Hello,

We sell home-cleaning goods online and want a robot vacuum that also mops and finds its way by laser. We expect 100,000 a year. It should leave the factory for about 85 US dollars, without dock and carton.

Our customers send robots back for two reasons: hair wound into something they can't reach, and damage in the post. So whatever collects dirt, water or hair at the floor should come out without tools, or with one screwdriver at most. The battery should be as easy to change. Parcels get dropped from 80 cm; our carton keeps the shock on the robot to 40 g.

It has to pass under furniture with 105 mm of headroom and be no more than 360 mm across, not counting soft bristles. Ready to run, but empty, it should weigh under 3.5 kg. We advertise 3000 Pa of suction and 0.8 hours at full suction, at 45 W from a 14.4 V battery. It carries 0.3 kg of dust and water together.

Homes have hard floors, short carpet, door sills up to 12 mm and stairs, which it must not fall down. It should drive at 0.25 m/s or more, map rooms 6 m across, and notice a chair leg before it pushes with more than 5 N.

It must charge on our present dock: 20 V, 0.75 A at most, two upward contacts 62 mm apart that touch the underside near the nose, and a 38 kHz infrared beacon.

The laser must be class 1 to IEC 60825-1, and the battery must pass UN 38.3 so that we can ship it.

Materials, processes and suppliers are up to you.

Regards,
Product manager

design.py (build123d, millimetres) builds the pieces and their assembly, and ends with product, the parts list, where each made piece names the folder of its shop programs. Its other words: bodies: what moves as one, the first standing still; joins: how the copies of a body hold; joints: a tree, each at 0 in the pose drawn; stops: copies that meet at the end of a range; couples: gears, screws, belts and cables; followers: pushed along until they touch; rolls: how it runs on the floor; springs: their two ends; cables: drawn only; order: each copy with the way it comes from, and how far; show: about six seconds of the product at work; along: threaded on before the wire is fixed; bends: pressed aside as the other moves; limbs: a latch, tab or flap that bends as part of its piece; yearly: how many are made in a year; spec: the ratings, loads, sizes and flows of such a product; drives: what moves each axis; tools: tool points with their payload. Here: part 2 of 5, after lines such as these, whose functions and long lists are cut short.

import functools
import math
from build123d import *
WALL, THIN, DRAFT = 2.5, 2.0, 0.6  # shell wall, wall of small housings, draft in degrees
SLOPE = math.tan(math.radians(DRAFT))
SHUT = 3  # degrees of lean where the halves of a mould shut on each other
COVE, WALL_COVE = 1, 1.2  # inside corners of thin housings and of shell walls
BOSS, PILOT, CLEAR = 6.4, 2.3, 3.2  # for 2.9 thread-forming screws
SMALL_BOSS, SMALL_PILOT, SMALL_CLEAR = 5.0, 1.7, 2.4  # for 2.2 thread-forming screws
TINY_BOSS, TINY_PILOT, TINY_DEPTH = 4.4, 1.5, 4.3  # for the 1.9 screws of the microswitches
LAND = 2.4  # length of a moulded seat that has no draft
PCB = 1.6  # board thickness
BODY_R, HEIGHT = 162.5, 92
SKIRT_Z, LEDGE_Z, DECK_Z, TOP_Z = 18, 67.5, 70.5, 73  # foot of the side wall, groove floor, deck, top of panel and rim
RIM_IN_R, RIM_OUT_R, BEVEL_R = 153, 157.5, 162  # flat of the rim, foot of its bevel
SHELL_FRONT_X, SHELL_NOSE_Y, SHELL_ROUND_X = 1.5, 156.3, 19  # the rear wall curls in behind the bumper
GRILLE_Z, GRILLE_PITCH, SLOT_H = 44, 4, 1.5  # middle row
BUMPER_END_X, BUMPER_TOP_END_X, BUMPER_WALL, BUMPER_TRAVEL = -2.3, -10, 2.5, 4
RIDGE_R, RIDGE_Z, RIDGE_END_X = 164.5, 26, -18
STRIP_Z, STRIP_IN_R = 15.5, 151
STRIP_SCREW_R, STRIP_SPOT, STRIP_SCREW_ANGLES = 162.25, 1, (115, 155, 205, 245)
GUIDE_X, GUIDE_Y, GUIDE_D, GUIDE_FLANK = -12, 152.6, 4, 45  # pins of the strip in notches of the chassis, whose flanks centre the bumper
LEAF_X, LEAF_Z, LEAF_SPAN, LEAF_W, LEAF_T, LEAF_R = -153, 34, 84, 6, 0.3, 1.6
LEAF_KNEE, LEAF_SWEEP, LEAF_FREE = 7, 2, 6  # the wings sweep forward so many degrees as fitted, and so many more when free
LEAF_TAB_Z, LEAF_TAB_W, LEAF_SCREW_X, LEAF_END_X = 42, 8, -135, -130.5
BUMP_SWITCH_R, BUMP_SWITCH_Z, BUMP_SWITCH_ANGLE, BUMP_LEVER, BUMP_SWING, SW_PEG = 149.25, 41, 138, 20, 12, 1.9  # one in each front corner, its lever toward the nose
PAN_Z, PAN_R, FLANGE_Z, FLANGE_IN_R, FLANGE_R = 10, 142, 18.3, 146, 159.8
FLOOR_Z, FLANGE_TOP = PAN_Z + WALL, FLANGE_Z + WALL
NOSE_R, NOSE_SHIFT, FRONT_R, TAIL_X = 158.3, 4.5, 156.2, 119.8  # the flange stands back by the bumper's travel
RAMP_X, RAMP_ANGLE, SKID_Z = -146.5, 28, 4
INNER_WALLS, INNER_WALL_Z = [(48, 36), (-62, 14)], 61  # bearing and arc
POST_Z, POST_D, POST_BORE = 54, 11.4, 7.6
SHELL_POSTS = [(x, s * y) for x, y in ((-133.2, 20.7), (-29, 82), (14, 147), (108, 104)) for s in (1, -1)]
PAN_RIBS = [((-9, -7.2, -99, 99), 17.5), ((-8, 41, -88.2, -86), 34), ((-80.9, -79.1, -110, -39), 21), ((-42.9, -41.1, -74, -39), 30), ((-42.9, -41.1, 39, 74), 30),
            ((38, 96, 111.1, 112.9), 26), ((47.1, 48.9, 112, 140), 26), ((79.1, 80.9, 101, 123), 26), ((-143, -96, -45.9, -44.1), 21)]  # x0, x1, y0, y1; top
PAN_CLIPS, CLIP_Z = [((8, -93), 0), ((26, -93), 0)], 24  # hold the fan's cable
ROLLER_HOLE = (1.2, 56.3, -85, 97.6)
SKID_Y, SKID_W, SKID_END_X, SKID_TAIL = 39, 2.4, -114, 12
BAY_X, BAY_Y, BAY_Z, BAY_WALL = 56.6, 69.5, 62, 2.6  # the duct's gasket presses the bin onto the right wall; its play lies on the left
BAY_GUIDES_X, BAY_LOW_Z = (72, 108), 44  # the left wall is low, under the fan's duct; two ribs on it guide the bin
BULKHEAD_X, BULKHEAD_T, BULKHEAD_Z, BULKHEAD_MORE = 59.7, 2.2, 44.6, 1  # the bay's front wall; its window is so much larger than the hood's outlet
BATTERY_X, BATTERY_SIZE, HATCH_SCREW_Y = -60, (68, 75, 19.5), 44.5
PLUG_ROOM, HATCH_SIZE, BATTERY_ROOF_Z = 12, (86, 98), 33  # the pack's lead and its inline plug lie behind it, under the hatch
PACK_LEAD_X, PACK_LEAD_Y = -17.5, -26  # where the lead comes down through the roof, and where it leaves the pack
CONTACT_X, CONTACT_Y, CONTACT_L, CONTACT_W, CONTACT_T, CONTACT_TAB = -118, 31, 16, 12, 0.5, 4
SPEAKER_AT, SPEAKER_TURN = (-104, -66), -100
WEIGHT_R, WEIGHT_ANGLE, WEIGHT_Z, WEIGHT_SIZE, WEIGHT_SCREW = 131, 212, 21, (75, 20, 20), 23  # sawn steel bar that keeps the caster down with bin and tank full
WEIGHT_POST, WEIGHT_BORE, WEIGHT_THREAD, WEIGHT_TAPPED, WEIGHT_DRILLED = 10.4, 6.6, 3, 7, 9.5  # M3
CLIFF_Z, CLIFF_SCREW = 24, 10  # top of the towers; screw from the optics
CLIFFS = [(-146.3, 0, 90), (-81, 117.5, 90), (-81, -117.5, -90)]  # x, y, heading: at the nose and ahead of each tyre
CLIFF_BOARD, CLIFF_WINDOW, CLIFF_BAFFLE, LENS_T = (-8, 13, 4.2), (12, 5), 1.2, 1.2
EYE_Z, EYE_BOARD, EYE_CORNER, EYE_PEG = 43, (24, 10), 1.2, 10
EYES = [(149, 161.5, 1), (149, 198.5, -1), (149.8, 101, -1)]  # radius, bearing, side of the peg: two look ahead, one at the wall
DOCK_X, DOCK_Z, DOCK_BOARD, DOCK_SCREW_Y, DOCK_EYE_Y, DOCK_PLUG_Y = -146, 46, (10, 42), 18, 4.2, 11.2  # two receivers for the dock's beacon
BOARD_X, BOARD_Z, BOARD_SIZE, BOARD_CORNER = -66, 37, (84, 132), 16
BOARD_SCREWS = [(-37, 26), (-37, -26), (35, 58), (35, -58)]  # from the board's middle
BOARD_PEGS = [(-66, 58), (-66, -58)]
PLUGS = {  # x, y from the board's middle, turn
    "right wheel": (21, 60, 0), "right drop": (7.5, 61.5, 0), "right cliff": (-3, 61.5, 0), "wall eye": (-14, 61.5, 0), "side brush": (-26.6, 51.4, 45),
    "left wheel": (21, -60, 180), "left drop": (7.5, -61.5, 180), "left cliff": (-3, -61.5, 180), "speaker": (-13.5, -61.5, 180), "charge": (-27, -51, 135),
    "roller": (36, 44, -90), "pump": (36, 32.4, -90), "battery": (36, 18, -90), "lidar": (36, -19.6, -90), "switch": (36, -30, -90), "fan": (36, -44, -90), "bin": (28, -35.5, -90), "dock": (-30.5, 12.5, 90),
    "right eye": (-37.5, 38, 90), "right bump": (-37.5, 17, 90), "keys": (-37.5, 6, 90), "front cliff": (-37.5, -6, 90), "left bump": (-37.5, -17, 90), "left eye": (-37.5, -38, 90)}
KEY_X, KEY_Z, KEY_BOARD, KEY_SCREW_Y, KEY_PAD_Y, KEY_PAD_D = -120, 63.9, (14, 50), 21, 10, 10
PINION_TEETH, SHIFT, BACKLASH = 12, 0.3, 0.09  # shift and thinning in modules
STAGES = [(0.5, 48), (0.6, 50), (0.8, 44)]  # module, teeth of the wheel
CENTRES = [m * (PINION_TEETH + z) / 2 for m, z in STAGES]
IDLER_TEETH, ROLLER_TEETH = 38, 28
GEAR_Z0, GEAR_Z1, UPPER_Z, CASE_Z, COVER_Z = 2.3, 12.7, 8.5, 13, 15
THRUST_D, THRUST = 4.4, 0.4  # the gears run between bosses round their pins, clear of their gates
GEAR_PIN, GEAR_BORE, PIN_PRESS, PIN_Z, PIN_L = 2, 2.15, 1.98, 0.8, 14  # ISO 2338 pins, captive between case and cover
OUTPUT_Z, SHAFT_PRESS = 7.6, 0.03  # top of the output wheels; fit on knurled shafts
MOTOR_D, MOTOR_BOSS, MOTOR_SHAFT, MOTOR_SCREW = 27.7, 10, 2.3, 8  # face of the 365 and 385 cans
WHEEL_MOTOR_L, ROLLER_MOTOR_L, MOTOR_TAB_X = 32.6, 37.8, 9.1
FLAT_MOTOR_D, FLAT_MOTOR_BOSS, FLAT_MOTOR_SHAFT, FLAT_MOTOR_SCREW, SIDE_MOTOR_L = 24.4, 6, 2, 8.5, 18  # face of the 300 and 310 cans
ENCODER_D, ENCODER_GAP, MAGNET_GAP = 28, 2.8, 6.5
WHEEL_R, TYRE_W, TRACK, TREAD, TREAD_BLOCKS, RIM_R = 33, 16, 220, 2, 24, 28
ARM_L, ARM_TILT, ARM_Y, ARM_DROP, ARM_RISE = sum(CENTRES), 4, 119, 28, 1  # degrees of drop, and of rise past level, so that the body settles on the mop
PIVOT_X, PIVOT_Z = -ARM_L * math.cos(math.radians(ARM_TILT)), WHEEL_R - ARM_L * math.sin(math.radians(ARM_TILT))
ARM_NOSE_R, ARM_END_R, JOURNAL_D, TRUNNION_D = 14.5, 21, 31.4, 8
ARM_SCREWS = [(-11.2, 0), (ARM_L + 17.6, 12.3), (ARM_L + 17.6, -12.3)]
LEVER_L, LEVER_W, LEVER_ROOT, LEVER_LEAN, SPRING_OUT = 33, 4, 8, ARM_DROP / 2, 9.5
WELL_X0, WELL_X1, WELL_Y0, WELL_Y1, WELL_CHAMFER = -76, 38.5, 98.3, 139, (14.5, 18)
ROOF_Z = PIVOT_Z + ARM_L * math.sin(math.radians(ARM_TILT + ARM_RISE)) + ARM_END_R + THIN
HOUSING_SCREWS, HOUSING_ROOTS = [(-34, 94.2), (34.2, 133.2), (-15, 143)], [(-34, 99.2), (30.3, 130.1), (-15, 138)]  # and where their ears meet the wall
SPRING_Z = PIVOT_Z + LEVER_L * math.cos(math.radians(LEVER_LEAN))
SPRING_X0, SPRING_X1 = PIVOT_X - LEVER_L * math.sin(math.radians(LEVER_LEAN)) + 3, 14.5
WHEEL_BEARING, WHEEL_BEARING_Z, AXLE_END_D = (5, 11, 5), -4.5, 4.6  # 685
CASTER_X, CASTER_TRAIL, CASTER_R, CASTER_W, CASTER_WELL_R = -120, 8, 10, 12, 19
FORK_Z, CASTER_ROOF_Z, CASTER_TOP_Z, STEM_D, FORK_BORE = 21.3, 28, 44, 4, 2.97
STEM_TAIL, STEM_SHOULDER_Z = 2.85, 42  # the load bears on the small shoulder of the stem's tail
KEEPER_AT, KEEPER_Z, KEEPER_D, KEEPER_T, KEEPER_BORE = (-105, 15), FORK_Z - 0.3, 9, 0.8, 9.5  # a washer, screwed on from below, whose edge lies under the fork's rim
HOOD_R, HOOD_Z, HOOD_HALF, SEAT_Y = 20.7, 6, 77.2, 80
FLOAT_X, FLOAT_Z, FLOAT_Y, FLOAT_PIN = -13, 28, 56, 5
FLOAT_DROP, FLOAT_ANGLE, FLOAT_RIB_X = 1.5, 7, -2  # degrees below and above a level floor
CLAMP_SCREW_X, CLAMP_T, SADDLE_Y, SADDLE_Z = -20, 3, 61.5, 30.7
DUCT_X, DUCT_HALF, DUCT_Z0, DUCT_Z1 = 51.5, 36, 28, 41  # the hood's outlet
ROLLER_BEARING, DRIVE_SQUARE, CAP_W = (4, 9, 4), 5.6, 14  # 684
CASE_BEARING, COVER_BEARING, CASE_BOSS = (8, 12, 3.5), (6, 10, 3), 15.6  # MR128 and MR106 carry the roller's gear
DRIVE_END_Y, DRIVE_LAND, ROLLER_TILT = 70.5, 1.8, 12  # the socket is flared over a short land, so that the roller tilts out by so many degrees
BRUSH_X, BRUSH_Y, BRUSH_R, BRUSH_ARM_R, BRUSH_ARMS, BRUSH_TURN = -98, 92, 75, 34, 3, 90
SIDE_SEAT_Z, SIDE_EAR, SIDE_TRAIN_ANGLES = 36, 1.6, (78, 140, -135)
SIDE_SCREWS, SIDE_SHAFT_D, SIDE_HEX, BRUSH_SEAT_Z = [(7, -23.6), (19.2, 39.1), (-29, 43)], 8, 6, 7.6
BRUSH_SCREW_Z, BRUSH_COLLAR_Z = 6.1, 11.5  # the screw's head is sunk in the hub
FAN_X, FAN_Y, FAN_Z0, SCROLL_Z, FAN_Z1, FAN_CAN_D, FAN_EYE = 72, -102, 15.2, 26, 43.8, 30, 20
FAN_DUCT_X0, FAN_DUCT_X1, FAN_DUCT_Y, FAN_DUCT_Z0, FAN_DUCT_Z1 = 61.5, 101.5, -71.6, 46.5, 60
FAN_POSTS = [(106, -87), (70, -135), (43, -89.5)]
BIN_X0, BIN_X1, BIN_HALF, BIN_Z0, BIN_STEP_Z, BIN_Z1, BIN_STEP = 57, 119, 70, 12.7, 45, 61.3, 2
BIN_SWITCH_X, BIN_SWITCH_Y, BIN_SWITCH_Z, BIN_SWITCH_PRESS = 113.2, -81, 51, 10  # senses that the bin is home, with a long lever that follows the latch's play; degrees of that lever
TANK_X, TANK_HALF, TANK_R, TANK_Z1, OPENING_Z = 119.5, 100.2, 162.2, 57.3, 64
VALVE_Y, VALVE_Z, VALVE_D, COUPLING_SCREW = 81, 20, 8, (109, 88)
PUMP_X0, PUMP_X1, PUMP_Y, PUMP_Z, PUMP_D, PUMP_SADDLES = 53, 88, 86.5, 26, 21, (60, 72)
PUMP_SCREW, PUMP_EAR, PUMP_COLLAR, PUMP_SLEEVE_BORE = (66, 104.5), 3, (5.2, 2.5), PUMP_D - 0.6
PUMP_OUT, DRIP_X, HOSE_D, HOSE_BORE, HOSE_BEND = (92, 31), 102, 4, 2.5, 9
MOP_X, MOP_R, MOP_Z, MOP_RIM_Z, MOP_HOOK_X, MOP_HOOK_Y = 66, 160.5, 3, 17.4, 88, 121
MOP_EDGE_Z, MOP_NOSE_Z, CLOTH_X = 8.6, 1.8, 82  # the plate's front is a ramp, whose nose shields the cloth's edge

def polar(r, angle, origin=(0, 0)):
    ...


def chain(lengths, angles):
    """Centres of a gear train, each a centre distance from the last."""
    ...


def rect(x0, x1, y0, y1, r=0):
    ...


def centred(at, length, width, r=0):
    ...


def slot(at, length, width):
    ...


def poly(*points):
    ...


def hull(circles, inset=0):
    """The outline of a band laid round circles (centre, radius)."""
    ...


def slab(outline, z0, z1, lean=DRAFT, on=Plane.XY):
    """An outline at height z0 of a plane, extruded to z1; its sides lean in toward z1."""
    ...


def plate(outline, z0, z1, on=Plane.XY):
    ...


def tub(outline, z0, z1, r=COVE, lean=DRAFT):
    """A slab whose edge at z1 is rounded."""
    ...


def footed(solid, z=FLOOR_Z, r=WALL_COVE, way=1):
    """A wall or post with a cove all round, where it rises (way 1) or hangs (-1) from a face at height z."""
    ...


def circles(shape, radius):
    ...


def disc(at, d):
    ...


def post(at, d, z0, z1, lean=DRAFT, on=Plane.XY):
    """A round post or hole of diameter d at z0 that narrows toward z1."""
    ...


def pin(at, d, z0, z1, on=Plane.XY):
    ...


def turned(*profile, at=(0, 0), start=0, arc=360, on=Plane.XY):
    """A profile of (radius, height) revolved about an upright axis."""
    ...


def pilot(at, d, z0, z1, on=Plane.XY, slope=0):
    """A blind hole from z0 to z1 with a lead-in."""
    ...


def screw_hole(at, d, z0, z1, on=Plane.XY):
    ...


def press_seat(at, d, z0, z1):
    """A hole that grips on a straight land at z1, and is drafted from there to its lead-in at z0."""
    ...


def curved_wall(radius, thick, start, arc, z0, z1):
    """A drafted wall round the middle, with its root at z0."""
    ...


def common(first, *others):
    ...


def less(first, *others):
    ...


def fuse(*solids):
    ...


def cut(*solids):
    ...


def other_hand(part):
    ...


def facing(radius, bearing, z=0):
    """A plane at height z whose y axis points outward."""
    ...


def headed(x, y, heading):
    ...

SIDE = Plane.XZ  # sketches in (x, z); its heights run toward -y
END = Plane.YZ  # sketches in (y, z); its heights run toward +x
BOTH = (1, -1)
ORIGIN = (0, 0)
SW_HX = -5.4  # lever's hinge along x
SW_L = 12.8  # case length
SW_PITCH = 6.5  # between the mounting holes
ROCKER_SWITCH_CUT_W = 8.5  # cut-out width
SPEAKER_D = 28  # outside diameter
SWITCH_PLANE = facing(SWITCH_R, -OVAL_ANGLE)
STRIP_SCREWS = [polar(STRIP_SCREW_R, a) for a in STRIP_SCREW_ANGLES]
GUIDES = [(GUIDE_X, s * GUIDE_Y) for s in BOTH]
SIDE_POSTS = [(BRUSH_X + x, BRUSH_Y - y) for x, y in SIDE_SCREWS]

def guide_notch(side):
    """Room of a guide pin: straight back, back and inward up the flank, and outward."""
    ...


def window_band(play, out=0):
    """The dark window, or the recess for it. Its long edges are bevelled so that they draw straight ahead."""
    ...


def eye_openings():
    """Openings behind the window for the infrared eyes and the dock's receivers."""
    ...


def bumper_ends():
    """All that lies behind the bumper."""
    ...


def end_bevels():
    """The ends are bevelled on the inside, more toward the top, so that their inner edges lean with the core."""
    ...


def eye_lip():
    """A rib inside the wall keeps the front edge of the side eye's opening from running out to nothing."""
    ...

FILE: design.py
def make_bumper():
    inner, foot, lean = BUMPER_WALL, LEDGE_Z + 0.3, (TOP_Z - LEDGE_Z) * SLOPE
    with BuildPart() as p:
        add(turned((BODY_R - inner, SKIRT_Z), (BODY_R, SKIRT_Z), (BEVEL_R, LEDGE_Z), (RIM_OUT_R, TOP_Z), (RIM_IN_R, TOP_Z), (RIM_IN_R - lean, foot), (RIM_IN_R + THIN, foot),
                   (RIM_IN_R + THIN + lean, TOP_Z - WALL), (RIM_OUT_R - 1, TOP_Z - WALL), (BEVEL_R - inner, LEDGE_Z - 0.8), start=90, arc=180))
        fillet(p.edges().filter_by(GeomType.CIRCLE).filter_by_position(Axis.Z, TOP_Z - WALL - 0.1, TOP_Z - WALL + 0.1).sort_by(SortBy.RADIUS)[0], COVE)  # under the rim
        ridge = turned((BODY_R - 1, SKIRT_Z), (RIDGE_R, SKIRT_Z), (RIDGE_R - 0.1, RIDGE_Z - 2.5), (RIDGE_R - 0.7, RIDGE_Z - 1), (BODY_R - 1, RIDGE_Z + 0.6), start=90, arc=180)
        add(common(ridge, plate(poly((RIDGE_END_X, SKIRT_Z), (RIDGE_END_X - 3, RIDGE_Z - 3), (RIDGE_END_X - 8, RIDGE_Z + 1), (-2 * BODY_R, RIDGE_Z + 1), (-2 * BODY_R, SKIRT_Z)), -RIDGE_R - 1, RIDGE_R + 1, SIDE)))
        fuse(common(eye_lip(), turned((0, SKIRT_Z), (BODY_R - 1, SKIRT_Z), (BEVEL_R - 1, LEDGE_Z), (RIM_OUT_R - 1, TOP_Z - 1), (0, TOP_Z - 1))))
        cut(bumper_ends(), end_bevels())
        cut(window_band(0, 1), *eye_openings())
        cut(*[screw_hole(at, SMALL_PILOT, SKIRT_Z, SKIRT_Z + 5.6) for at in STRIP_SCREWS])
    return p.part


def make_bumper_window():
    with BuildPart() as p:
        add(window_band(0.15))
    return p.part


def make_bumper_strip():
    with BuildPart() as p:
        with BuildSketch(Plane.XY.offset(STRIP_Z)):
            Circle(RIDGE_R)
            add(rect(RIDGE_END_X, RIDGE_R, -RIDGE_R, RIDGE_R), mode=Mode.SUBTRACT)
            Circle(BODY_R)
            Circle(STRIP_IN_R, mode=Mode.SUBTRACT)
            add(rect(BUMPER_END_X, RIDGE_R, -RIDGE_R, RIDGE_R), mode=Mode.SUBTRACT)
            with Locations(SIDE_POSTS[0]):
                Circle(BOSS / 2 + BUMPER_TRAVEL + 0.4, mode=Mode.SUBTRACT)  # clears a boss of the chassis
        extrude(amount=SKIRT_Z - STRIP_Z)
        fuse(*[post(at, GUIDE_D, SKIRT_Z, FLANGE_TOP + 0.5) for at in GUIDES])
        cut(*[pin(at, SMALL_CLEAR, STRIP_Z, SKIRT_Z) for at in STRIP_SCREWS], *[pin(at, 1.8, STRIP_Z, FLANGE_TOP - 0.7) for at in GUIDES])
        cut(*[plate(slot(ORIGIN, 8.6, 4.6).moved(Pos(STRIP_SCREW_R + 2, 0)), STRIP_Z, STRIP_Z + STRIP_SPOT, Plane.XY.rotated((0, 0, a))) for a in STRIP_SCREW_ANGLES])  # seats of the screws' heads
    return p.part


def make_bumper_spring():
    """T-shaped leaf: its wings bear on the bumper, its tab is screwed over the caster."""
    out, bend_z = LEAF_X - LEAF_T, LEAF_TAB_Z - LEAF_R
    with BuildPart() as p:
        with BuildSketch(SIDE):
            with BuildLine():
                FilletPolyline((out, LEAF_Z), (out, LEAF_TAB_Z + LEAF_T), (LEAF_END_X, LEAF_TAB_Z + LEAF_T), radius=LEAF_R + LEAF_T)
                FilletPolyline((LEAF_X, LEAF_Z), (LEAF_X, LEAF_TAB_Z), (LEAF_END_X, LEAF_TAB_Z), radius=LEAF_R)
                Line((out, LEAF_Z), (LEAF_X, LEAF_Z))
                Line((LEAF_END_X, LEAF_TAB_Z), (LEAF_END_X, LEAF_TAB_Z + LEAF_T))
            make_face()
        extrude(amount=LEAF_TAB_W / 2, both=True)
        with BuildSketch(Plane.XY.offset(LEAF_Z)):
            with BuildLine():
                tips = [polar(LEAF_SPAN / 2 - LEAF_KNEE, 90 + LEAF_SWEEP, (x, LEAF_KNEE)) for x in (LEAF_X, out)]
                Polyline((LEAF_X, 0), (LEAF_X, LEAF_KNEE), *tips, (out, LEAF_KNEE), (out, 0), close=True)
            make_face()
            mirror(about=Plane.XZ)
        extrude(amount=LEAF_W / 2, both=True)
        cut(pin((LEAF_SCREW_X, 0), CLEAR, bend_z, LEAF_TAB_Z + 1))
    return p.part


# ---------------------------------------------------------------- Chassis
CASTER_AT, FAN_AT, BRUSH_AT, BATTERY_AT = (CASTER_X, 0), (FAN_X, FAN_Y), (BRUSH_X, BRUSH_Y), (BATTERY_X, 0)
HATCH_AT, PACK_END = (BATTERY_X + PLUG_ROOM / 2, 0), BATTERY_X + BATTERY_SIZE[0] / 2
HATCH_SCREWS = [(HATCH_AT[0], s * HATCH_SCREW_Y) for s in BOTH]
CLAMP_SCREWS = [(CLAMP_SCREW_X, s * SADDLE_Y) for s in BOTH]
BOARD_POSTS = [(BOARD_X + x, y) for x, y in BOARD_SCREWS]
HOUSING_POSTS = [(x, s * y) for s in (-1, 1) for x, y in HOUSING_SCREWS]
CONTACTS = [(CONTACT_X, s * CONTACT_Y) for s in BOTH]
DRIP_AT = (DRIP_X, PUMP_OUT[0])
DOCK_POSTS = [(DOCK_X, s * DOCK_SCREW_Y) for s in BOTH]
WEIGHT_AT = polar(WEIGHT_R, WEIGHT_ANGLE)
WEIGHT_POSTS = [polar(s * WEIGHT_SCREW, WEIGHT_ANGLE - 90, WEIGHT_AT) for s in BOTH]


def well_outline(side, inset):
    x0, x1, y0, y1, (cx, cy) = WELL_X0 + inset, WELL_X1 - inset, WELL_Y0 + inset, WELL_Y1 - inset, WELL_CHAMFER
    with BuildSketch() as s:
        add(poly(*[(x, side * y) for x, y in ((x0, y0), (x1, y0), (x1, WELL_Y1 - cy - inset / 3), (WELL_X1 - cx - inset / 2, y1), (x0, y1))]))
        if inset > 0:
            fillet([v for v in s.vertices() if v.X > 0 or abs(v.Y) < y0 + 1], 1.5 * COVE)
        fillet([v for v in s.vertices() if v.X < 0 and abs(v.Y) > y1 - 1], 7 - inset)
    return s.sketch


def saddles(side):
    """Seats of the arm's sleeve and trunnion, half in the chassis and half in the housing."""
    at = (PIVOT_X, PIVOT_Z)
    return pin(at, JOURNAL_D + 0.4, -side * (WELL_Y0 - 2), -side * (WELL_Y0 + 5), SIDE), pin(at, TRUNNION_D + 0.4, -side * (WELL_Y1 - 4), -side * (WELL_Y1 + 0.6), SIDE)


def u_slot(at, width, top):
    """Side view of a round-bottomed slot that opens toward top."""
    way = math.copysign(1, top - at[1])
    return hull([(at, width / 2), ((at[0], top + way * width), width / 2 + (abs(top - at[1]) + width) * SLOPE * 1.2)])


def cable_clip(on, gap, z0, z1):
    """Two prongs; the cable runs between them along x."""
    return [slab(rect(-2, 2, s * gap / 2, s * (gap / 2 + 1.6)), z0, z1, on=on) for s in BOTH]


def on_ramp(z, rise=0):
    return RAMP_X + (FLANGE_Z - z) / math.tan(math.radians(RAMP_ANGLE)), z + rise


def above_pan(rise=0):
    dish = turned((0, PAN_Z + rise), (PAN_R - rise / 2, PAN_Z + rise), (FLANGE_IN_R - rise / 2, FLANGE_Z + rise), (2 * BODY_R, FLANGE_Z + rise), (2 * BODY_R, 2 * HEIGHT), (0, 2 * HEIGHT), start=90)
    dish = dish.fillet(WALL_COVE, circles(dish, FLANGE_IN_R - rise / 2))
    return less(dish, plate(poly(on_ramp(FLANGE_Z, rise), on_ramp(0, rise), (RAMP_X, rise)), -BODY_R, BODY_R, SIDE))


def well_lips():
    """Blunts the edge where the pan's slope runs out into the outer wall of each wheel well."""
    y = WELL_Y1 - WALL + 0.8
    low, high = [-math.sqrt(r * r - y * y) for r in (PAN_R, FLANGE_IN_R)]
    side = poly((low, PAN_Z), (high, FLANGE_Z), (high - 7, FLANGE_Z), (high - 7, PAN_Z))
    return [plate(side, s * (y - 2), s * (y + 3), SIDE) for s in BOTH]


def pan_wall(outline, top, r=WALL_COVE):
    """A wall on the pan, with a cove at its root as far as the floor is level."""
    wall = slab(outline, PAN_Z, top)
    return wall, common(footed(wall, r=r), pin(ORIGIN, 2 * PAN_R - 1, 0, TOP_Z), plate(rect(-BODY_R, TAIL_X - 1, -BODY_R, BODY_R), 0, TOP_Z))


def bulkhead_window(reach=BULKHEAD_X + BULKHEAD_T):
    return plate(outlet_outline(BULKHEAD_MORE), BULKHEAD_X - BULKHEAD_T, reach, END)


def outlet_outline(more=0):
    return rect(-DUCT_HALF - more, DUCT_HALF + more, DUCT_Z0 - more, DUCT_Z1 + more, 2 + more)


def battery_notch():
    return slab(centred((PACK_LEAD_X, PLUGS["battery"][1]), 7.5, 16, 1), BATTERY_ROOF_Z + 3, BATTERY_ROOF_Z - 1)


def switch_seat(on, z):
    """Peg and pilot hole of a microswitch that lies at height z; the screw is on -x."""
    return pin((SW_PITCH / 2, 0), SW_PEG, z, z + LAND, on), screw_hole((-SW_PITCH / 2, 0), TINY_PILOT, z, z - TINY_DEPTH, on)


def bump_seat(foot):
    """Pedestal with its peg, and the pilot hole, of the left bump switch."""
    on = facing(BUMP_SWITCH_R, -BUMP_SWITCH_ANGLE)
    peg, hole = switch_seat(on, BUMP_SWITCH_Z)
    more = SLOPE * (BUMP_SWITCH_Z - foot)
    return [slab(rect(-SW_PITCH / 2, 5.5, -1.1 - more, 1.1 + more), foot, BUMP_SWITCH_Z, on=on), post((-SW_PITCH / 2, 0), TINY_BOSS + 2 * more, foot, BUMP_SWITCH_Z, on=on), peg], hole


def chassis_uprights():
    """All that stands on the pan, and the holes that go into it."""
    solid, holes = [], []

    def boss(at, top, depth, d=BOSS, hole=PILOT):
        solid.append(post(at, d + 2 * SLOPE * (top - PAN_Z), PAN_Z, top))
        holes.append(screw_hole(at, hole, top, top - depth))
        if top - depth - PAN_Z > 6 and d >= BOSS:
            holes.append(post(at, d - 2.8, PAN_Z, top - depth - 1.5))

    for at in SHELL_POSTS:
        solid.append(post(at, POST_D, PAN_Z, POST_Z))
        holes += [post(at, POST_BORE, PAN_Z, POST_Z - WALL), pin(at, CLEAR, POST_Z - 3, POST_Z)]
    for places, top, depth in ((BOARD_POSTS, BOARD_Z, 8.6), (FAN_POSTS, FAN_DUCT_Z0, 8), (SIDE_POSTS, SIDE_SEAT_Z - COVER_Z, 6.6), (CLAMP_SCREWS, SADDLE_Z, 8.2), ([COUPLING_SCREW], VALVE_Z - 1, 7.8),
                               ([PUMP_SCREW], PUMP_Z - PUMP_EAR / 2, 7.2), (HOUSING_POSTS, PIVOT_Z, 7.7)):
        for at in places:
            boss(at, top, depth)
    solid += [post(at, 3.4, PAN_Z, BOARD_Z) for at in BOARD_PEGS]
    solid.append(turned(*[(d / 2, PUMP_Z - PUMP_EAR / 2 + z) for d, z in ((CLEAR, 0), (PUMP_COLLAR[0], 0), PUMP_COLLAR, (CLEAR, PUMP_COLLAR[1]))], at=PUMP_SCREW))  # the screw clamps this, not the rubber
    for r, bearing, s in EYES:
        boss(polar(r, bearing), EYE_Z, 6, SMALL_BOSS, SMALL_PILOT)
        solid += [slab(rect(0, s * (EYE_PEG + 1.5), -1, 1), PAN_Z, EYE_Z, on=facing(r, bearing)), pin((s * EYE_PEG, 0), 1.2, EYE_Z, EYE_Z + PCB, facing(r, bearing))]
    for x, y, heading in CLIFFS:
        on, (length, width) = headed(x, y, heading), CLIFF_WINDOW
        solid += [slab(centred(ORIGIN, length + 4.4, width + 4.4), PAN_Z, CLIFF_Z, on=on), post((CLIFF_SCREW, 0), SMALL_BOSS + 0.3, PAN_Z, CLIFF_Z, on=on)]
        holes += [slab(centred(ORIGIN, length + 1.8, width + 1.8), PAN_Z - 1, FLANGE_TOP, on=on), *[plate(rect(s * CLIFF_BAFFLE / 2, s * length / 2, -width / 2, width / 2), FLANGE_Z, CLIFF_Z + 1, on) for s in BOTH],
                  slab(rect(0, length / 2 + 1.4, -1.4, 1.4), PAN_Z - 1, FLANGE_TOP, on=on), screw_hole((CLIFF_SCREW, 0), SMALL_PILOT, CLIFF_Z, CLIFF_Z - 8, on)]  # with room for the lens's gate
    for at in DOCK_POSTS:
        boss(at, DOCK_Z, 6, SMALL_BOSS, SMALL_PILOT)
    for at in WEIGHT_POSTS:
        solid.append(post(at, WEIGHT_POST, PAN_Z, WEIGHT_Z))
        holes += [post(at, WEIGHT_BORE, PAN_Z, WEIGHT_Z - WALL), pin(at, CLEAR + 0.2, WEIGHT_Z - 3, WEIGHT_Z)]
    pedestal, hole = bump_seat(FLANGE_Z)  # the left one; the right stands on the side brush's gearbox
    solid += pedestal
    holes.append(hole)
    on = headed(BIN_SWITCH_X, BIN_SWITCH_Y, -90)
    peg, hole = switch_seat(on, BIN_SWITCH_Z)
    solid += [peg, *[slab(rect(s * SW_PITCH / 2 - 1.3, s * SW_PITCH / 2 + 1.3, -1.8, TAIL_X - 1 - BIN_SWITCH_X), PAN_Z, BIN_SWITCH_Z, on=on) for s in BOTH], post((-SW_PITCH / 2, 0), TINY_BOSS + 0.8, PAN_Z, BIN_SWITCH_Z, on=on)]
    holes.append(hole)
    return solid, holes

def make_chassis():
    length, width, _ = BATTERY_SIZE
    solid, holes = chassis_uprights()
    with BuildPart() as p:
        add(turned((0, PAN_Z), (PAN_R, PAN_Z), (FLANGE_IN_R, FLANGE_Z), (FLANGE_R, FLANGE_Z), (FLANGE_R, FLANGE_TOP), (FLANGE_IN_R - 1.4, FLANGE_TOP), (PAN_R - 1.4, FLOOR_Z), (0, FLOOR_Z)))
        fillet(circles(p, FLANGE_IN_R), WALL_COVE)
        add(pin((NOSE_SHIFT, 0), 2 * NOSE_R, 0, TOP_Z), mode=Mode.INTERSECT)
        cut(plate(rect(TAIL_X, 2 * BODY_R, -BODY_R, BODY_R), 0, TOP_Z), less(plate(rect(-BODY_R, SHELL_FRONT_X, -BODY_R, BODY_R), 0, TOP_Z), pin(ORIGIN, 2 * FRONT_R, 0, TOP_Z)))
        fuse(common(plate(poly(on_ramp(FLANGE_Z), on_ramp(PAN_Z), on_ramp(PAN_Z, WALL), on_ramp(FLANGE_Z, WALL)), -BODY_R, BODY_R, SIDE), pin(ORIGIN, 2 * PAN_R + 12, 0, TOP_Z)))  # floor over the nose's slope
        cut(*[plate(poly((SHELL_FRONT_X - 0.4, s * (SHELL_NOSE_Y - 3.3)), (SHELL_ROUND_X, s * (FLANGE_R + 2)), (SHELL_FRONT_X - 0.4, s * BODY_R)), FLANGE_Z, FLANGE_TOP) for s in BOTH])
        flange = less(pin(ORIGIN, 2 * FLANGE_R - 0.4, 0, TOP_Z), pin(ORIGIN, 2 * FLANGE_IN_R, 0, TOP_Z), plate(rect(TAIL_X - 0.2, BODY_R, -BODY_R, BODY_R), 0, TOP_Z))
        fuse(*[common(footed(curved_wall(FLANGE_R - 1.2, 3, start, arc, FLANGE_Z, INNER_WALL_Z), FLANGE_TOP, 0.9), flange) for start, arc in INNER_WALLS])
        fuse(slab(rect(-3.2, 3.2, -4.5, 0), FLANGE_Z, FAN_DUCT_Z0 - 1, on=facing(FLANGE_R - 3, math.degrees(math.atan2(*FAN_POSTS[1][::-1])))))  # ties the fan's outer post to the wall
        # Wheel wells, battery bay and caster dome
        fuse(*pan_wall(well_outline(1, -0.2), PIVOT_Z), *pan_wall(well_outline(-1, -0.2), PIVOT_Z))
        fuse(*[slab(hull([((x, s * y), 3), ((u, s * v), 3.6)]), PAN_Z, PIVOT_Z) for (x, y), (u, v) in zip(HOUSING_SCREWS, HOUSING_ROOTS) for s in BOTH])
        fuse(footed(plate(centred(HATCH_AT, HATCH_SIZE[0] + 4.8, HATCH_SIZE[1] + 4.8, 6), PAN_Z, FLOOR_Z + THIN)), footed(slab(centred(HATCH_AT, length + PLUG_ROOM + 6, width + 6.4, 4), PAN_Z, BATTERY_ROOF_Z + THIN), FLOOR_Z + THIN),
             *[post(at, SMALL_BOSS + 0.4, PAN_Z, PAN_Z + 9) for at in HATCH_SCREWS])
        fuse(footed(post(CASTER_AT, 2 * (CASTER_WELL_R + WALL), PAN_Z, CASTER_ROOF_Z + WALL)), post(CASTER_AT, STEM_D + 4.6, CASTER_ROOF_Z, CASTER_TOP_Z), post((LEAF_SCREW_X, 0), BOSS + 0.3, CASTER_ROOF_Z, LEAF_TAB_Z))
        fuse(post(KEEPER_AT, KEEPER_BORE + 3.6, PAN_Z, KEEPER_Z + THIN), post(KEEPER_AT, SMALL_BOSS + 0.4, PAN_Z, KEEPER_Z + 8))  # pocket and boss of the caster's washer
        fuse(slab(rect(LEAF_X, LEAF_X + 2.2, -5, 5), FLANGE_Z, LEAF_Z + LEAF_W / 2))  # backs the leaf spring
        fuse(slab(rect(CLIFFS[0][0] + 4, CASTER_X - CASTER_WELL_R, -7, 7), PAN_Z, CLIFF_Z))  # ties the front tower to the dome
        fuse(*[slab(rect(x, WELL_X0 + 1, y - CLIFF_WINDOW[0] / 2 - 2.2, y + CLIFF_WINDOW[0] / 2 + 2.2), PAN_Z, CLIFF_Z) for x, y, _ in CLIFFS[1:]])  # and the side towers to the wells
        # Bay of the bin, and the wall behind which the tank lies
        for s in BOTH:
            fuse(*pan_wall(poly(*[(x, s * y) for x, y in ((BAY_X, BAY_Y), (TAIL_X, BAY_Y), (TAIL_X, TANK_HALF + 3), (TAIL_X - BAY_WALL, TANK_HALF + 3), (TAIL_X - BAY_WALL, BAY_Y + BAY_WALL), (BAY_X, BAY_Y + BAY_WALL))]), BAY_Z))
        fuse(less(footed(slab(centred((BULKHEAD_X, 0), BULKHEAD_T + 0.5, 2 * BAY_Y + BAY_WALL), PAN_Z, BULKHEAD_Z)), bulkhead_window()))
        fuse(*[slab(rect(x - 1.2, x + 1.2, BIN_STEP - BIN_HALF - 0.1, -BAY_Y - 1), PAN_Z, BAY_LOW_Z) for x in BAY_GUIDES_X])
        cut(slab(rect(BAY_X - 5, TAIL_X + 2, -BAY_Y + 2, -BAY_Y - 6), BAY_Z + 1, BAY_LOW_Z), slab(centred((TAIL_X, VALVE_Y), 12, 14), BAY_Z + 1, FLOOR_Z),
            slab(rect(TAIL_X - 6, TAIL_X + 6, BIN_SWITCH_Y - SW_HX - BUMP_LEVER - 1, BIN_SWITCH_Y + SW_L / 2 + 0.8), BAY_Z + 1, BIN_SWITCH_Z))
        # Cradles of roller frame, fan, pump, speaker and power switch
        for s in BOTH:
            fuse(less(slab(rect(CLAMP_SCREW_X, FLOAT_X + 6, s * SADDLE_Y - 1.8, s * SADDLE_Y + 1.8), PAN_Z, SADDLE_Z), plate(u_slot((FLOAT_X, FLOAT_Z), FLOAT_PIN + 0.4, SADDLE_Z), -BODY_R, BODY_R, SIDE)),
                 slab(centred((FLOAT_RIB_X, s * FLOAT_Y), 2.2, 10), PAN_Z, FLOAT_Z - 4 - (FLOAT_RIB_X + 1 - FLOAT_X) * math.tan(math.radians(FLOAT_DROP))))
        fuse(*pan_wall(disc(FAN_AT, FAN_CAN_D + 5), SCROLL_Z - 3))
        cut(tub(disc(FAN_AT, FAN_CAN_D + 1), SCROLL_Z - 3, FLOOR_Z, 0.4), slab(centred((FAN_X - FAN_CAN_D / 2, FAN_Y), 8, 5), SCROLL_Z, FLOOR_Z))
        fuse(*[less(slab(rect(x - 1.2, x + 1.2, BAY_Y + 1, PUMP_Y + 16), PAN_Z, PUMP_Z + 6), plate(u_slot((PUMP_Y, PUMP_Z), PUMP_D + 3.2, PUMP_Z + 6), x - 2, x + 2, END)) for x in PUMP_SADDLES])
        fuse(turned((0, PAN_Z), (1.6, PAN_Z), (1.35, FLOOR_Z + 5.5), (0, FLOOR_Z + 5.5), at=DRIP_AT))
        fuse(less(post(SPEAKER_AT, SPEAKER_D + 4, PAN_Z, FLOOR_Z + 3), pin(SPEAKER_AT, SPEAKER_D + 0.4, FLOOR_Z, FLOOR_Z + 3)))
        fuse(less(slab(rect(-10.5, 10.5, -2, 0.15), FLANGE_Z, GRILLE_Z + 6, on=SWITCH_PLANE), slab(rect(-7.1, 7.1, -4, 2), GRILLE_Z + 7, GRILLE_Z - ROCKER_SWITCH_CUT_W / 2, on=SWITCH_PLANE)))
        for plan, top in PAN_RIBS:
            fuse(*pan_wall(rect(*plan), top, 0.6))
        fuse(*[clip for at, heading in PAN_CLIPS for clip in cable_clip(headed(*at, heading), 3.9, PAN_Z, CLIP_Z)])
        fuse(*solid, post(BRUSH_AT, SIDE_SHAFT_D + 9.4, PAN_Z, FLOOR_Z + 3))
        add(above_pan(), mode=Mode.INTERSECT)
        # Under the pan: skids, ribs that lead a sill onto the mop's ramp, the nozzle, and the foot of the side gearbox's outer boss
        skid = poly(on_ramp(PAN_Z), on_ramp(SKID_Z), (SKID_END_X, SKID_Z), (SKID_END_X + SKID_TAIL, PAN_Z))
        lead = poly((ROLLER_HOLE[1] + 1, PAN_Z), (MOP_X - 3, MOP_EDGE_Z - 0.6), (MOP_X - 1, MOP_EDGE_Z - 0.6), (MOP_X - 0.6, PAN_Z))
        fuse(*[common(plate(side, -BODY_R, BODY_R, SIDE), slab(centred((0, s * SKID_Y), 2 * BODY_R, SKID_W), PAN_Z, 0)) for side in (skid, lead) for s in BOTH],
             post(DRIP_AT, 3, PAN_Z, PAN_Z - 1.5, 10), post(SIDE_POSTS[0], BOSS, FLANGE_Z + 1, FLOOR_Z + 0.4))
        cut(*[slab(well_outline(s, WALL), PIVOT_Z + 0.1, PAN_Z - 1) for s in BOTH], *saddles(1), *saddles(-1))
        cut(*well_lips())
        cut(plate(centred(HATCH_AT, HATCH_SIZE[0] + 0.4, HATCH_SIZE[1] + 0.4, 4.2), PAN_Z, PAN_Z + THIN), tub(centred(HATCH_AT, length + PLUG_ROOM + 1.6, width + 2, 2), PAN_Z, BATTERY_ROOF_Z),
            battery_notch(), *[screw_hole(at, SMALL_PILOT, PAN_Z + THIN, PAN_Z + 7.6) for at in HATCH_SCREWS])
        fuse(*[slab(rect(PACK_END + 0.6, PACK_END + 2.6, s * (width / 2 - 8), s * (width / 2 + 1.6)), BATTERY_ROOF_Z + 0.5, PAN_Z + THIN + WALL) for s in BOTH])  # keep the pack off its plug
        cut(tub(disc(CASTER_AT, 2 * CASTER_WELL_R), PAN_Z, CASTER_ROOF_Z, WALL_COVE), screw_hole(CASTER_AT, STEM_D + 0.4, CASTER_ROOF_Z, STEM_SHOULDER_Z), pin(CASTER_AT, STEM_TAIL + 0.15, STEM_SHOULDER_Z, CASTER_TOP_Z),
            screw_hole((LEAF_SCREW_X, 0), PILOT, LEAF_TAB_Z, CASTER_ROOF_Z + 1.6), post(KEEPER_AT, KEEPER_BORE, PAN_Z, KEEPER_Z), screw_hole(KEEPER_AT, SMALL_PILOT, KEEPER_Z, KEEPER_Z + 6.4))
        cut(plate(rect(*ROLLER_HOLE, 1.5), PAN_Z - 1, FLOOR_Z + WALL), pin(BRUSH_AT, SIDE_SHAFT_D + 5, PAN_Z, FLOOR_Z), post(BRUSH_AT, SIDE_SHAFT_D + 5.1, FLOOR_Z + 3, FLOOR_Z, 1), pin(DRIP_AT, 1, PAN_Z - 2, FLOOR_Z + 6), *holes)
        cut(*[plate(guide_notch(s), FLANGE_Z, FLANGE_TOP) for s in BOTH],
            *[plate(rect(MOP_HOOK_X - 4.3, MOP_HOOK_X + 4.3, s * (MOP_HOOK_Y - 0.1), s * (MOP_HOOK_Y + 2.7)), FLANGE_Z, FLANGE_TOP) for s in BOTH],
            *[plate(centred((x + s * (CONTACT_L + CONTACT_T) / 2, y), 1.6, CONTACT_TAB + 0.6), PAN_Z, FLOOR_Z) for x, y in CONTACTS for s in BOTH],
            *[pin(polar(r, a, SPEAKER_AT), 3, PAN_Z, FLOOR_Z) for r, count in ((0, 1), (4.8, 6), (9.4, 12)) for a in range(0, 360, 360 // count)], pin(SPEAKER_AT, SPEAKER_D - 4, FLOOR_Z - 0.7, FLOOR_Z))
    return p.part


def make_battery_hatch():
    length, width, _ = BATTERY_SIZE
    with BuildPart() as p:
        add(plate(centred(ORIGIN, *HATCH_SIZE, 4), 0, THIN))
        cut(*[pin((0, s * HATCH_SCREW_Y), SMALL_CLEAR, 0, THIN) for s in BOTH], plate(centred(ORIGIN, length - 14, width - 20, 3), 0, 0.3))  # recess for the rating label
    return p.part


def make_trim_weight():
    with BuildPart() as p:
        Box(*WEIGHT_SIZE, align=(Align.CENTER, Align.CENTER, Align.MIN))
        tap = WEIGHT_THREAD / 2 - 0.25
        cut(*[turned((0, 0), (WEIGHT_THREAD / 2, 0), (WEIGHT_THREAD / 2, WEIGHT_TAPPED), (tap, WEIGHT_TAPPED), (tap, WEIGHT_DRILLED), (0, WEIGHT_DRILLED + 0.6 * tap), at=(s * WEIGHT_SCREW, 0)) for s in BOTH])
    return p.part


CONTACT_R, CONTACT_RISE = 0.5, CONTACT_T + WALL  # bend radius; from the pad's face to the top of the pan


def contact_pad():
    return plate(centred(ORIGIN, CONTACT_L - 3, CONTACT_W, 1.5), 0, CONTACT_T)


def contact(folded):
    """A plated pad under the pan; its two tabs pass through slots and are folded down inside."""
    x, high, t, r, tail = CONTACT_L / 2, CONTACT_RISE, CONTACT_T, CONTACT_R, 2.5
    with BuildPart() as p:
        with BuildSketch(SIDE):
            with BuildLine():
                if folded:
                    inner, outer = [(x, t), (x, high), (x - r - tail, high)], [(x + t, 0), (x + t, high + t), (x - r - tail, high + t)]
                else:
                    top = high - r + math.pi / 2 * (r + t / 2) + tail
                    inner, outer = [(x, t), (x, top)], [(x + t, 0), (x + t, top)]
                FilletPolyline((0, t), *inner, radius=r)
                FilletPolyline((0, 0), *outer, radius=r + t)
                Line((0, 0), (0, t))
                Line(inner[-1], outer[-1])
            make_face()
            mirror(about=Plane.YZ)
        extrude(amount=CONTACT_TAB / 2, both=True)
        fuse(contact_pad())
    return p.part


def make_charging_contact():
    return contact(True)


def make_cliff_lens():
    with BuildPart() as p:
        add(plate(centred(ORIGIN, CLIFF_WINDOW[0] + 1.3, CLIFF_WINDOW[1] + 1.3, 0.5), 0, LENS_T))
    return p.part


def make_battery_pad():
    with BuildPart() as p:
        add(plate(centred(ORIGIN, 40, 60, 3), 0, 2))
    return p.part


# ---------------------------------------------------------------- Bare circuit boards
def main_board_outline():
    x, y, c = BOARD_SIZE[0] / 2, BOARD_SIZE[1] / 2, BOARD_CORNER
    return [(-x, c - y), (c - x, -y), (x, -y), (x, y), (c - x, y), (-x, y - c)]


def eye_board_outline():
    x, y, c = EYE_BOARD[0] / 2, EYE_BOARD[1] / 2, EYE_CORNER
    return [(s * u, s * v) for s in BOTH for u, v in ((x, c - y), (x, y - c), (x - c, y), (c - x, y))]


def bare_board(outline, holes):
    with BuildPart() as p:
        with BuildSketch():
            add(outline)
            for at, d in holes:
                with Locations(at):
                    Circle(d / 2, mode=Mode.SUBTRACT)
        extrude(amount=PCB)
    return p.part


MAIN_HOLES = [(at, CLEAR) for at in BOARD_SCREWS]
CLIFF_HOLES = [((CLIFF_SCREW, 0), SMALL_CLEAR)]
EYE_HOLES = [(ORIGIN, SMALL_CLEAR), *[((s * EYE_PEG, 0), 1.4) for s in BOTH]]
KEY_HOLES = [((0, s * KEY_SCREW_Y), SMALL_CLEAR) for s in BOTH]
DOCK_HOLES = [((0, s * DOCK_SCREW_Y), SMALL_CLEAR) for s in BOTH]
ENCODER_HOLES, MOTOR_TAB_HOLE = [(ORIGIN, 3.5)], 3.1


def make_main_board():
    return bare_board(poly(*main_board_outline()), MAIN_HOLES)


def make_cliff_board():
    return bare_board(rect(CLIFF_BOARD[0], CLIFF_BOARD[1], -CLIFF_BOARD[2], CLIFF_BOARD[2]), CLIFF_HOLES)


def make_eye_board():
    return bare_board(poly(*eye_board_outline()), EYE_HOLES)


def make_dock_board():
    return bare_board(centred(ORIGIN, *DOCK_BOARD), DOCK_HOLES)


def make_key_board():
    return bare_board(centred(ORIGIN, *KEY_BOARD), KEY_HOLES)


def make_encoder_board():
    with BuildSketch() as s:
        Circle(ENCODER_D / 2)
    return bare_board(s.sketch, ENCODER_HOLES + [((k * MOTOR_TAB_X, 0), MOTOR_TAB_HOLE) for k in BOTH])


# ---------------------------------------------------------------- Gears; teeth and pins run in grease
def teeth(module, count, shift):
    """Involute outline, 20 degrees, with a tooth on +x."""
    pitch, pressure = module * count / 2, math.radians(20)
    base, root, tip = pitch * math.cos(pressure), pitch + (shift - 1.25) * module, pitch + (shift + 1) * module
    inv = lambda a: math.tan(a) - a
    half = lambda r: math.degrees((math.pi / 2 + 2 * shift * math.tan(pressure) - BACKLASH) / count + inv(pressure) - inv(math.acos(min(base / r, 1))))
    low = max(base, root)
    flank = [low, (low + tip) / 2, tip]
    with BuildSketch() as s:
        with BuildLine():
            points = []
            for k in range(count):
                a, step = 360 * k / count, 360 / count
                up, down = [polar(r, a - half(r)) for r in flank], [polar(r, a + half(r)) for r in flank[::-1]]
                gap = [polar(root, a + half(low)), polar(root, a + step - half(low))] if base > root + 0.05 else []
                points += [Edge.make_three_point_arc(*up), Edge.make_line(up[-1], down[0]), Edge.make_three_point_arc(*down)]
                way = [down[-1], *gap, polar(low, a + step - half(low))]
                points += [Edge.make_line(p, q) for p, q in zip(way, way[1:])]
            add(points)
        make_face()
    return s.sketch


def gear_wheel(module, count, z0, z1, hub, shift=-SHIFT):
    """Toothed rim on a web, dished from above."""
    rim = module * (count - 2.5 + 2 * shift) - 3.6
    return less(plate(teeth(module, count, shift), z0, z1), less(post(ORIGIN, rim, z1, z0 + 2, 2), post(ORIGIN, hub, z0, z1, 1)))


def small_gear(module, z0, z1):
    return plate(teeth(module, PINION_TEETH, SHIFT), z0, z1)


def pinion(shaft):
    with BuildPart() as p:
        add(small_gear(STAGES[0][0], GEAR_Z0 + 0.3, 7.6))
        cut(pilot(ORIGIN, shaft - SHAFT_PRESS, GEAR_Z0 + 0.3, 8))
    return p.part


def make_pinion():
    return pinion(MOTOR_SHAFT)


def make_side_pinion():
    return pinion(FLAT_MOTOR_SHAFT)


def make_first_gear():
    with BuildPart() as p:
        add(gear_wheel(*STAGES[0], GEAR_Z0 + THRUST, 6.2, 9.4))
        fuse(small_gear(STAGES[1][0], 6.2, GEAR_Z1 - THRUST))
        cut(pilot(ORIGIN, GEAR_BORE, GEAR_Z0 + THRUST, GEAR_Z1))
    return p.part


def make_second_gear():
    with BuildPart() as p:
        add(gear_wheel(*STAGES[1], UPPER_Z, GEAR_Z1 - THRUST, 8.4))
        fuse(small_gear(STAGES[2][0], GEAR_Z0 + THRUST, UPPER_Z))
        cut(pilot(ORIGIN, GEAR_BORE, GEAR_Z0 + THRUST, GEAR_Z1))
    return p.part


def make_axle_gear():
    with BuildPart() as p:
        add(gear_wheel(*STAGES[2], GEAR_Z0 + 0.5, OUTPUT_Z, 9))
        fuse(post(ORIGIN, 10, GEAR_Z0, GEAR_Z1))
        cut(*[press_seat(ORIGIN, WHEEL_BEARING[0] - 0.05, z, (GEAR_Z0 + GEAR_Z1) / 2) for z in (GEAR_Z0, GEAR_Z1)])
    return p.part


def make_brush_gear():
    """Output gear of the side brush with its hollow shaft and hexagon."""
    neck, end = SIDE_SEAT_Z - BRUSH_COLLAR_Z - 0.3, SIDE_SEAT_Z - BRUSH_SEAT_Z
    with BuildPart() as p:
        add(gear_wheel(*STAGES[2], GEAR_Z0 + 0.5, OUTPUT_Z, 9))
        fuse(post(ORIGIN, 10, GEAR_Z0, GEAR_Z1), pin(ORIGIN, SIDE_SHAFT_D, 0.2, GEAR_Z0), post(ORIGIN, SIDE_SHAFT_D, GEAR_Z1, neck))
        fuse(slab(poly(*[polar(SIDE_HEX / math.sqrt(3), a) for a in range(0, 360, 60)]), neck, end))
        cut(post(ORIGIN, 4.8, 0, end - 8), screw_hole(ORIGIN, SMALL_PILOT, end, end - 6.4))
    return p.part


def make_idler_gear():
    with BuildPart() as p:
        add(gear_wheel(STAGES[1][0], IDLER_TEETH, UPPER_Z + 0.2, GEAR_Z1 - THRUST, 6.4))
        cut(pilot(ORIGIN, GEAR_BORE, UPPER_Z + 0.2, GEAR_Z1))
    return p.part


def make_roller_gear():
    """Output gear with a bearing's seat at each side and the square that drives the roller."""
    end, root = DRIVE_END_Y - SEAT_Y, -4
    with BuildPart() as p:
        add(gear_wheel(STAGES[1][0], ROLLER_TEETH, UPPER_Z, GEAR_Z1 - 0.4, 7, SHIFT))
        fuse(post(ORIGIN, CASE_BEARING[0] + 1.3, UPPER_Z, THIN), pin(ORIGIN, CASE_BEARING[0] + 0.04, THIN, THIN - LAND), post(ORIGIN, CASE_BEARING[0] + 0.04, THIN - LAND, root, 2))
        fuse(pin(ORIGIN, COVER_BEARING[0] + 1.2, UPPER_Z, CASE_Z), pin(ORIGIN, COVER_BEARING[0] + 0.04, CASE_Z, CASE_Z + LAND), post(ORIGIN, COVER_BEARING[0] + 0.04, CASE_Z + LAND, CASE_Z + COVER_BEARING[2], 20))
        fuse(slab(centred(ORIGIN, DRIVE_SQUARE, DRIVE_SQUARE, 0.6), end, root, -DRAFT))
        cut(post(ORIGIN, 3.6, CASE_Z + COVER_BEARING[2], root + 1), post(ORIGIN, 2.4, end, root - 0.5))
    return p.part


def meshed(angles, counts, first=0):
    """Turn of each gear of a train, so that its teeth stand in the gaps of the last. counts: (driver, driven) a stage."""
    turns = [first]
    for angle, (driver, driven) in zip(angles, counts):
        turns.append(angle + 180 + 180 / driven - (turns[-1] - angle) * driver / driven)
    return turns


def gear_room(lobes, wall):
    """The room inside a gearbox, with a cove round its floor."""
    with BuildSketch() as s:
        add(hull(lobes, wall))
        offset(amount=-1.5 * COVE)
        offset(amount=1.5 * COVE)
    return tub(s.sketch, CASE_Z, THIN)


def pin_seats(pins):
    fuse(*[post(at, THRUST_D, THIN, THIN + THRUST) for at in pins])
    cut(*[pin(at, PIN_PRESS, PIN_Z, THIN + THRUST) for at in pins])


def gear_case(lobes, motor, motor_turn, boss, screw, pins):
    """Tub of a gearbox: the motor's seat at z = 0, open at CASE_Z."""
    screws = [polar(s * screw, motor_turn, motor) for s in BOTH]
    with BuildPart() as p:
        add(plate(hull(lobes), 0, THIN))
        add(slab(hull(lobes), THIN, CASE_Z))
        cut(gear_room(lobes, THIN), pin(motor, boss + 0.1, 0, THIN), *[pin(at, 2.8 if screw == MOTOR_SCREW else 2.3, 0, THIN) for at in screws])
        pin_seats(pins)
    return p.part


def gear_cover(lobes, pins, screws):
    with BuildPart() as p:
        add(plate(hull(lobes, 0.1), CASE_Z, COVER_Z))
        fuse(*[post(at, SMALL_BOSS, COVER_Z, COVER_Z + 0.9, 20) for at in pins], *[post(at, THRUST_D, CASE_Z, CASE_Z - THRUST) for at in pins])
        cut(*[pilot(at, PIN_PRESS, CASE_Z - THRUST, PIN_Z + PIN_L + 0.1) for at in pins])
        if screws:
            cut(*[pin(at, SMALL_CLEAR, CASE_Z, COVER_Z) for at in screws])
    return p.part


def cover_bosses(screws):
    fuse(*[post(at, SMALL_BOSS, THIN - 0.5, CASE_Z) for at in screws])
    cut(*[screw_hole(at, SMALL_PILOT, CASE_Z, THIN) for at in screws])


# ---------------------------------------------------------------- Wheel module. The arm lies along x from its pivot; z points outboard
ARM_AXES = chain(CENTRES, (0, 0, 0))
AXLE = ARM_AXES[-1]
ARM_LOBES = [(ORIGIN, ARM_NOSE_R), (AXLE, ARM_END_R), *[(at, 2.7) for at in ARM_SCREWS[1:]]]
LEVER_PLANE = Plane.XY.rotated((0, 0, LEVER_LEAN - ARM_TILT))
EYE_CENTRE = polar(LEVER_L, 90 + LEVER_LEAN - ARM_TILT)
TYRE_Z = TRACK / 2 - ARM_Y


def spring_eye():
    """The horn of the lever, level as the robot stands; the spring's hook passes through it."""
    tip = polar(5.2, -ARM_TILT, EYE_CENTRE)
    return less(plate(hull([(EYE_CENTRE, 1.9), (tip, 1.85)]), SPRING_OUT - 1.2, SPRING_OUT + 1.2), pin(tip, 1.4, 0, COVER_Z))


def under_eye():
    """The room under the spring's eye, up to its middle, with leaning sides."""
    return slab(rect(0.5, 9.5, LEVER_L - 4.5, LEVER_L + 3.5), 0, SPRING_OUT, SHUT, LEVER_PLANE)


@functools.cache
def make_left_arm():
    shoulder, end = WELL_Y0 + WALL + 0.4 - ARM_Y, WELL_Y0 - 1.2 - ARM_Y
    bore, outer, wide = WHEEL_BEARING
    with BuildPart() as p:
        add(gear_case(ARM_LOBES, ORIGIN, 90, MOTOR_BOSS, MOTOR_SCREW, ARM_AXES[1:3]))
        cover_bosses(ARM_SCREWS)
        sleeve = MOTOR_D / 2 + 0.25
        add(turned((sleeve, 0), (ARM_NOSE_R - 1.5, 0), (ARM_NOSE_R - 1.5, THIN), (JOURNAL_D / 2 + 1, THIN), (JOURNAL_D / 2 + 1, 0), (JOURNAL_D / 2 + 0.8, shoulder), (JOURNAL_D / 2, shoulder), (JOURNAL_D / 2 - 0.04, end), (sleeve + 0.25, end)))
        fillet([e for e in circles(p, sleeve) if abs(e.arc_center.Z) < 0.01], 0.8)  # inside the rounded edge of the motor's can
        fuse(post(AXLE, outer + 4.4, 0, WHEEL_BEARING_Z - 1.4))
        fillet([e for e in p.edges().filter_by(GeomType.CIRCLE) if (e.arc_center - Vector(AXLE)).length < 0.01 and e.radius < outer], COVE)
        edge = LEVER_W / 2
        lever = poly((edge, ARM_NOSE_R - 0.6), (edge, LEVER_L + 1.8), (-edge, LEVER_L + 1.8), (-edge, LEVER_L - 3), (edge - LEVER_ROOT, ARM_NOSE_R - 2.1))
        fuse(less(slab(lever, 0, CASE_Z - 1, on=LEVER_PLANE), slab(hull([((-1.4, ARM_NOSE_R + 2.5), 1.6), ((-0.6, ARM_NOSE_R + 10), 1)]), CASE_Z - 1, THIN, on=LEVER_PLANE)), spring_eye())
        cut(press_seat(AXLE, outer - 0.06, THIN, WHEEL_BEARING_Z), pin(AXLE, outer - 2, WHEEL_BEARING_Z - 2, 0), pin(ARM_AXES[1], PIN_PRESS, PIN_Z, THIN))
    return p.part


def make_right_arm():
    return other_hand(make_left_arm())


def make_arm_cover():
    shoulder = WELL_Y1 - WALL - 0.4 - ARM_Y
    with BuildPart() as p:
        add(gear_cover(ARM_LOBES, ARM_AXES[1:3], ARM_SCREWS))
        fuse(pin(ORIGIN, TRUNNION_D + 2.4, COVER_Z, shoulder), pin(ORIGIN, TRUNNION_D, shoulder, shoulder + 2.8))
        cut(post(ORIGIN, TRUNNION_D - 3.2, CASE_Z, shoulder + 1.2), pilot(AXLE, 4.15, CASE_Z, COVER_Z + 1))
    return p.part


def axle_profile():
    """The seats of gear and hub are knurled; the knurls are not drawn"""
    d, collar = WHEEL_BEARING[0] / 2, WHEEL_BEARING_Z + WHEEL_BEARING[2]
    end, r = TYRE_Z - 6.5, AXLE_END_D / 2
    return [(0, end), (r - 0.4, end), (r, end + 0.4), (r, WHEEL_BEARING_Z - 0.8), (d, WHEEL_BEARING_Z - 0.3), (d, collar), (3.4, collar), (3.4, GEAR_Z0), (d, GEAR_Z0), (d, GEAR_Z1 - 1), (2, GEAR_Z1 - 0.1), (2, COVER_Z - 0.3), (1.7, COVER_Z), (0, COVER_Z)]


def make_axle():
    with BuildPart() as p:
        add(turned(*axle_profile()))
    return p.part

def make_wheel_hub():
    """Rim, web and boss; z = 0 is the middle of the tyre."""
    half, nose, lean = TYRE_W / 2 - 0.5, WHEEL_BEARING_Z - TYRE_Z, 0.1
    with BuildPart() as p:
        add(turned((1, -half), (4.7, -half), (4.8, -1), (RIM_R - THIN - lean, -1), (RIM_R - THIN, -half), (RIM_R - lean, -half), (RIM_R, 0), (RIM_R - lean, half), (RIM_R - THIN, half), (RIM_R - THIN - lean, 1),
                   (4.8, 1), (4.7, nose - 1.9), (3.4, nose - 1.9), (3.4, nose), (1, nose)))
        fuse(*[slab(rect(4, RIM_R - 1, -0.8, 0.8), -1, 1 - half, on=Plane.XY.rotated((0, 0, a))) for a in range(0, 360, 60)])
        fillet([e for f in p.faces().filter_by(Plane.XY).filter_by_position(Axis.Z, -1.1, 1.1) for e in f.edges()], COVE)  # the roots on the web
        cut(*[press_seat(ORIGIN, AXLE_END_D - 0.045, z, 0) for z in (nose, -half)])
    return p.part


def make_tyre():
    """Two staggered rows of blocks that overlap in the middle."""
    half, step, root = TYRE_W / 2, 360 / TREAD_BLOCKS, WHEEL_R - TREAD
    with BuildPart() as p:
        add(turned((RIM_R - 0.1, 0.5 - half), (root - 0.1, 0.5 - half), (root, 0), (root - 0.1, half - 0.5), (RIM_R - 0.1, half - 0.5), (RIM_R, 0)))
        add(turned((root - 1, -half), (WHEEL_R - 0.9, -half), (WHEEL_R - 0.1, 0.8 - half), (WHEEL_R, 0), (WHEEL_R - 0.1, half - 0.8), (WHEEL_R - 0.9, half), (root - 1, half)))
        cut(*[slab(rect(root, WHEEL_R + 1, -1.9, 1.9), s * (half + 0.1), s * 1.2, 1, Plane.XY.rotated((0, 0, step * (k + (s + 1) / 4 + 0.25)))) for s in BOTH for k in range(TREAD_BLOCKS)])
    return p.part


ANCHOR_WINDOW = (SPRING_X1 - 4.6, SPRING_X1, ARM_Y + SPRING_OUT - 2.4, ARM_Y + SPRING_OUT + 2.4)


def housing_core():
    """The core of the right housing, with a blade under the spring's eye and a tongue in each saddle, whose ends lean."""
    x0, x1, y0, y1 = ANCHOR_WINDOW
    blade, ends = rect(x0, x1 + 1, y0, y1), slab(rect(WELL_X0, WELL_X1, WELL_Y0 - 1.5, WELL_Y1 + 0.5), PIVOT_Z, ROOF_Z, SHUT)
    return [slab(well_outline(1, 0), PIVOT_Z, ROOF_Z - THIN / 2), plate(blade, PIVOT_Z, ROOF_Z), slab(blade, ROOF_Z, SPRING_Z, SHUT), *[common(saddle, ends) for saddle in saddles(1)]]
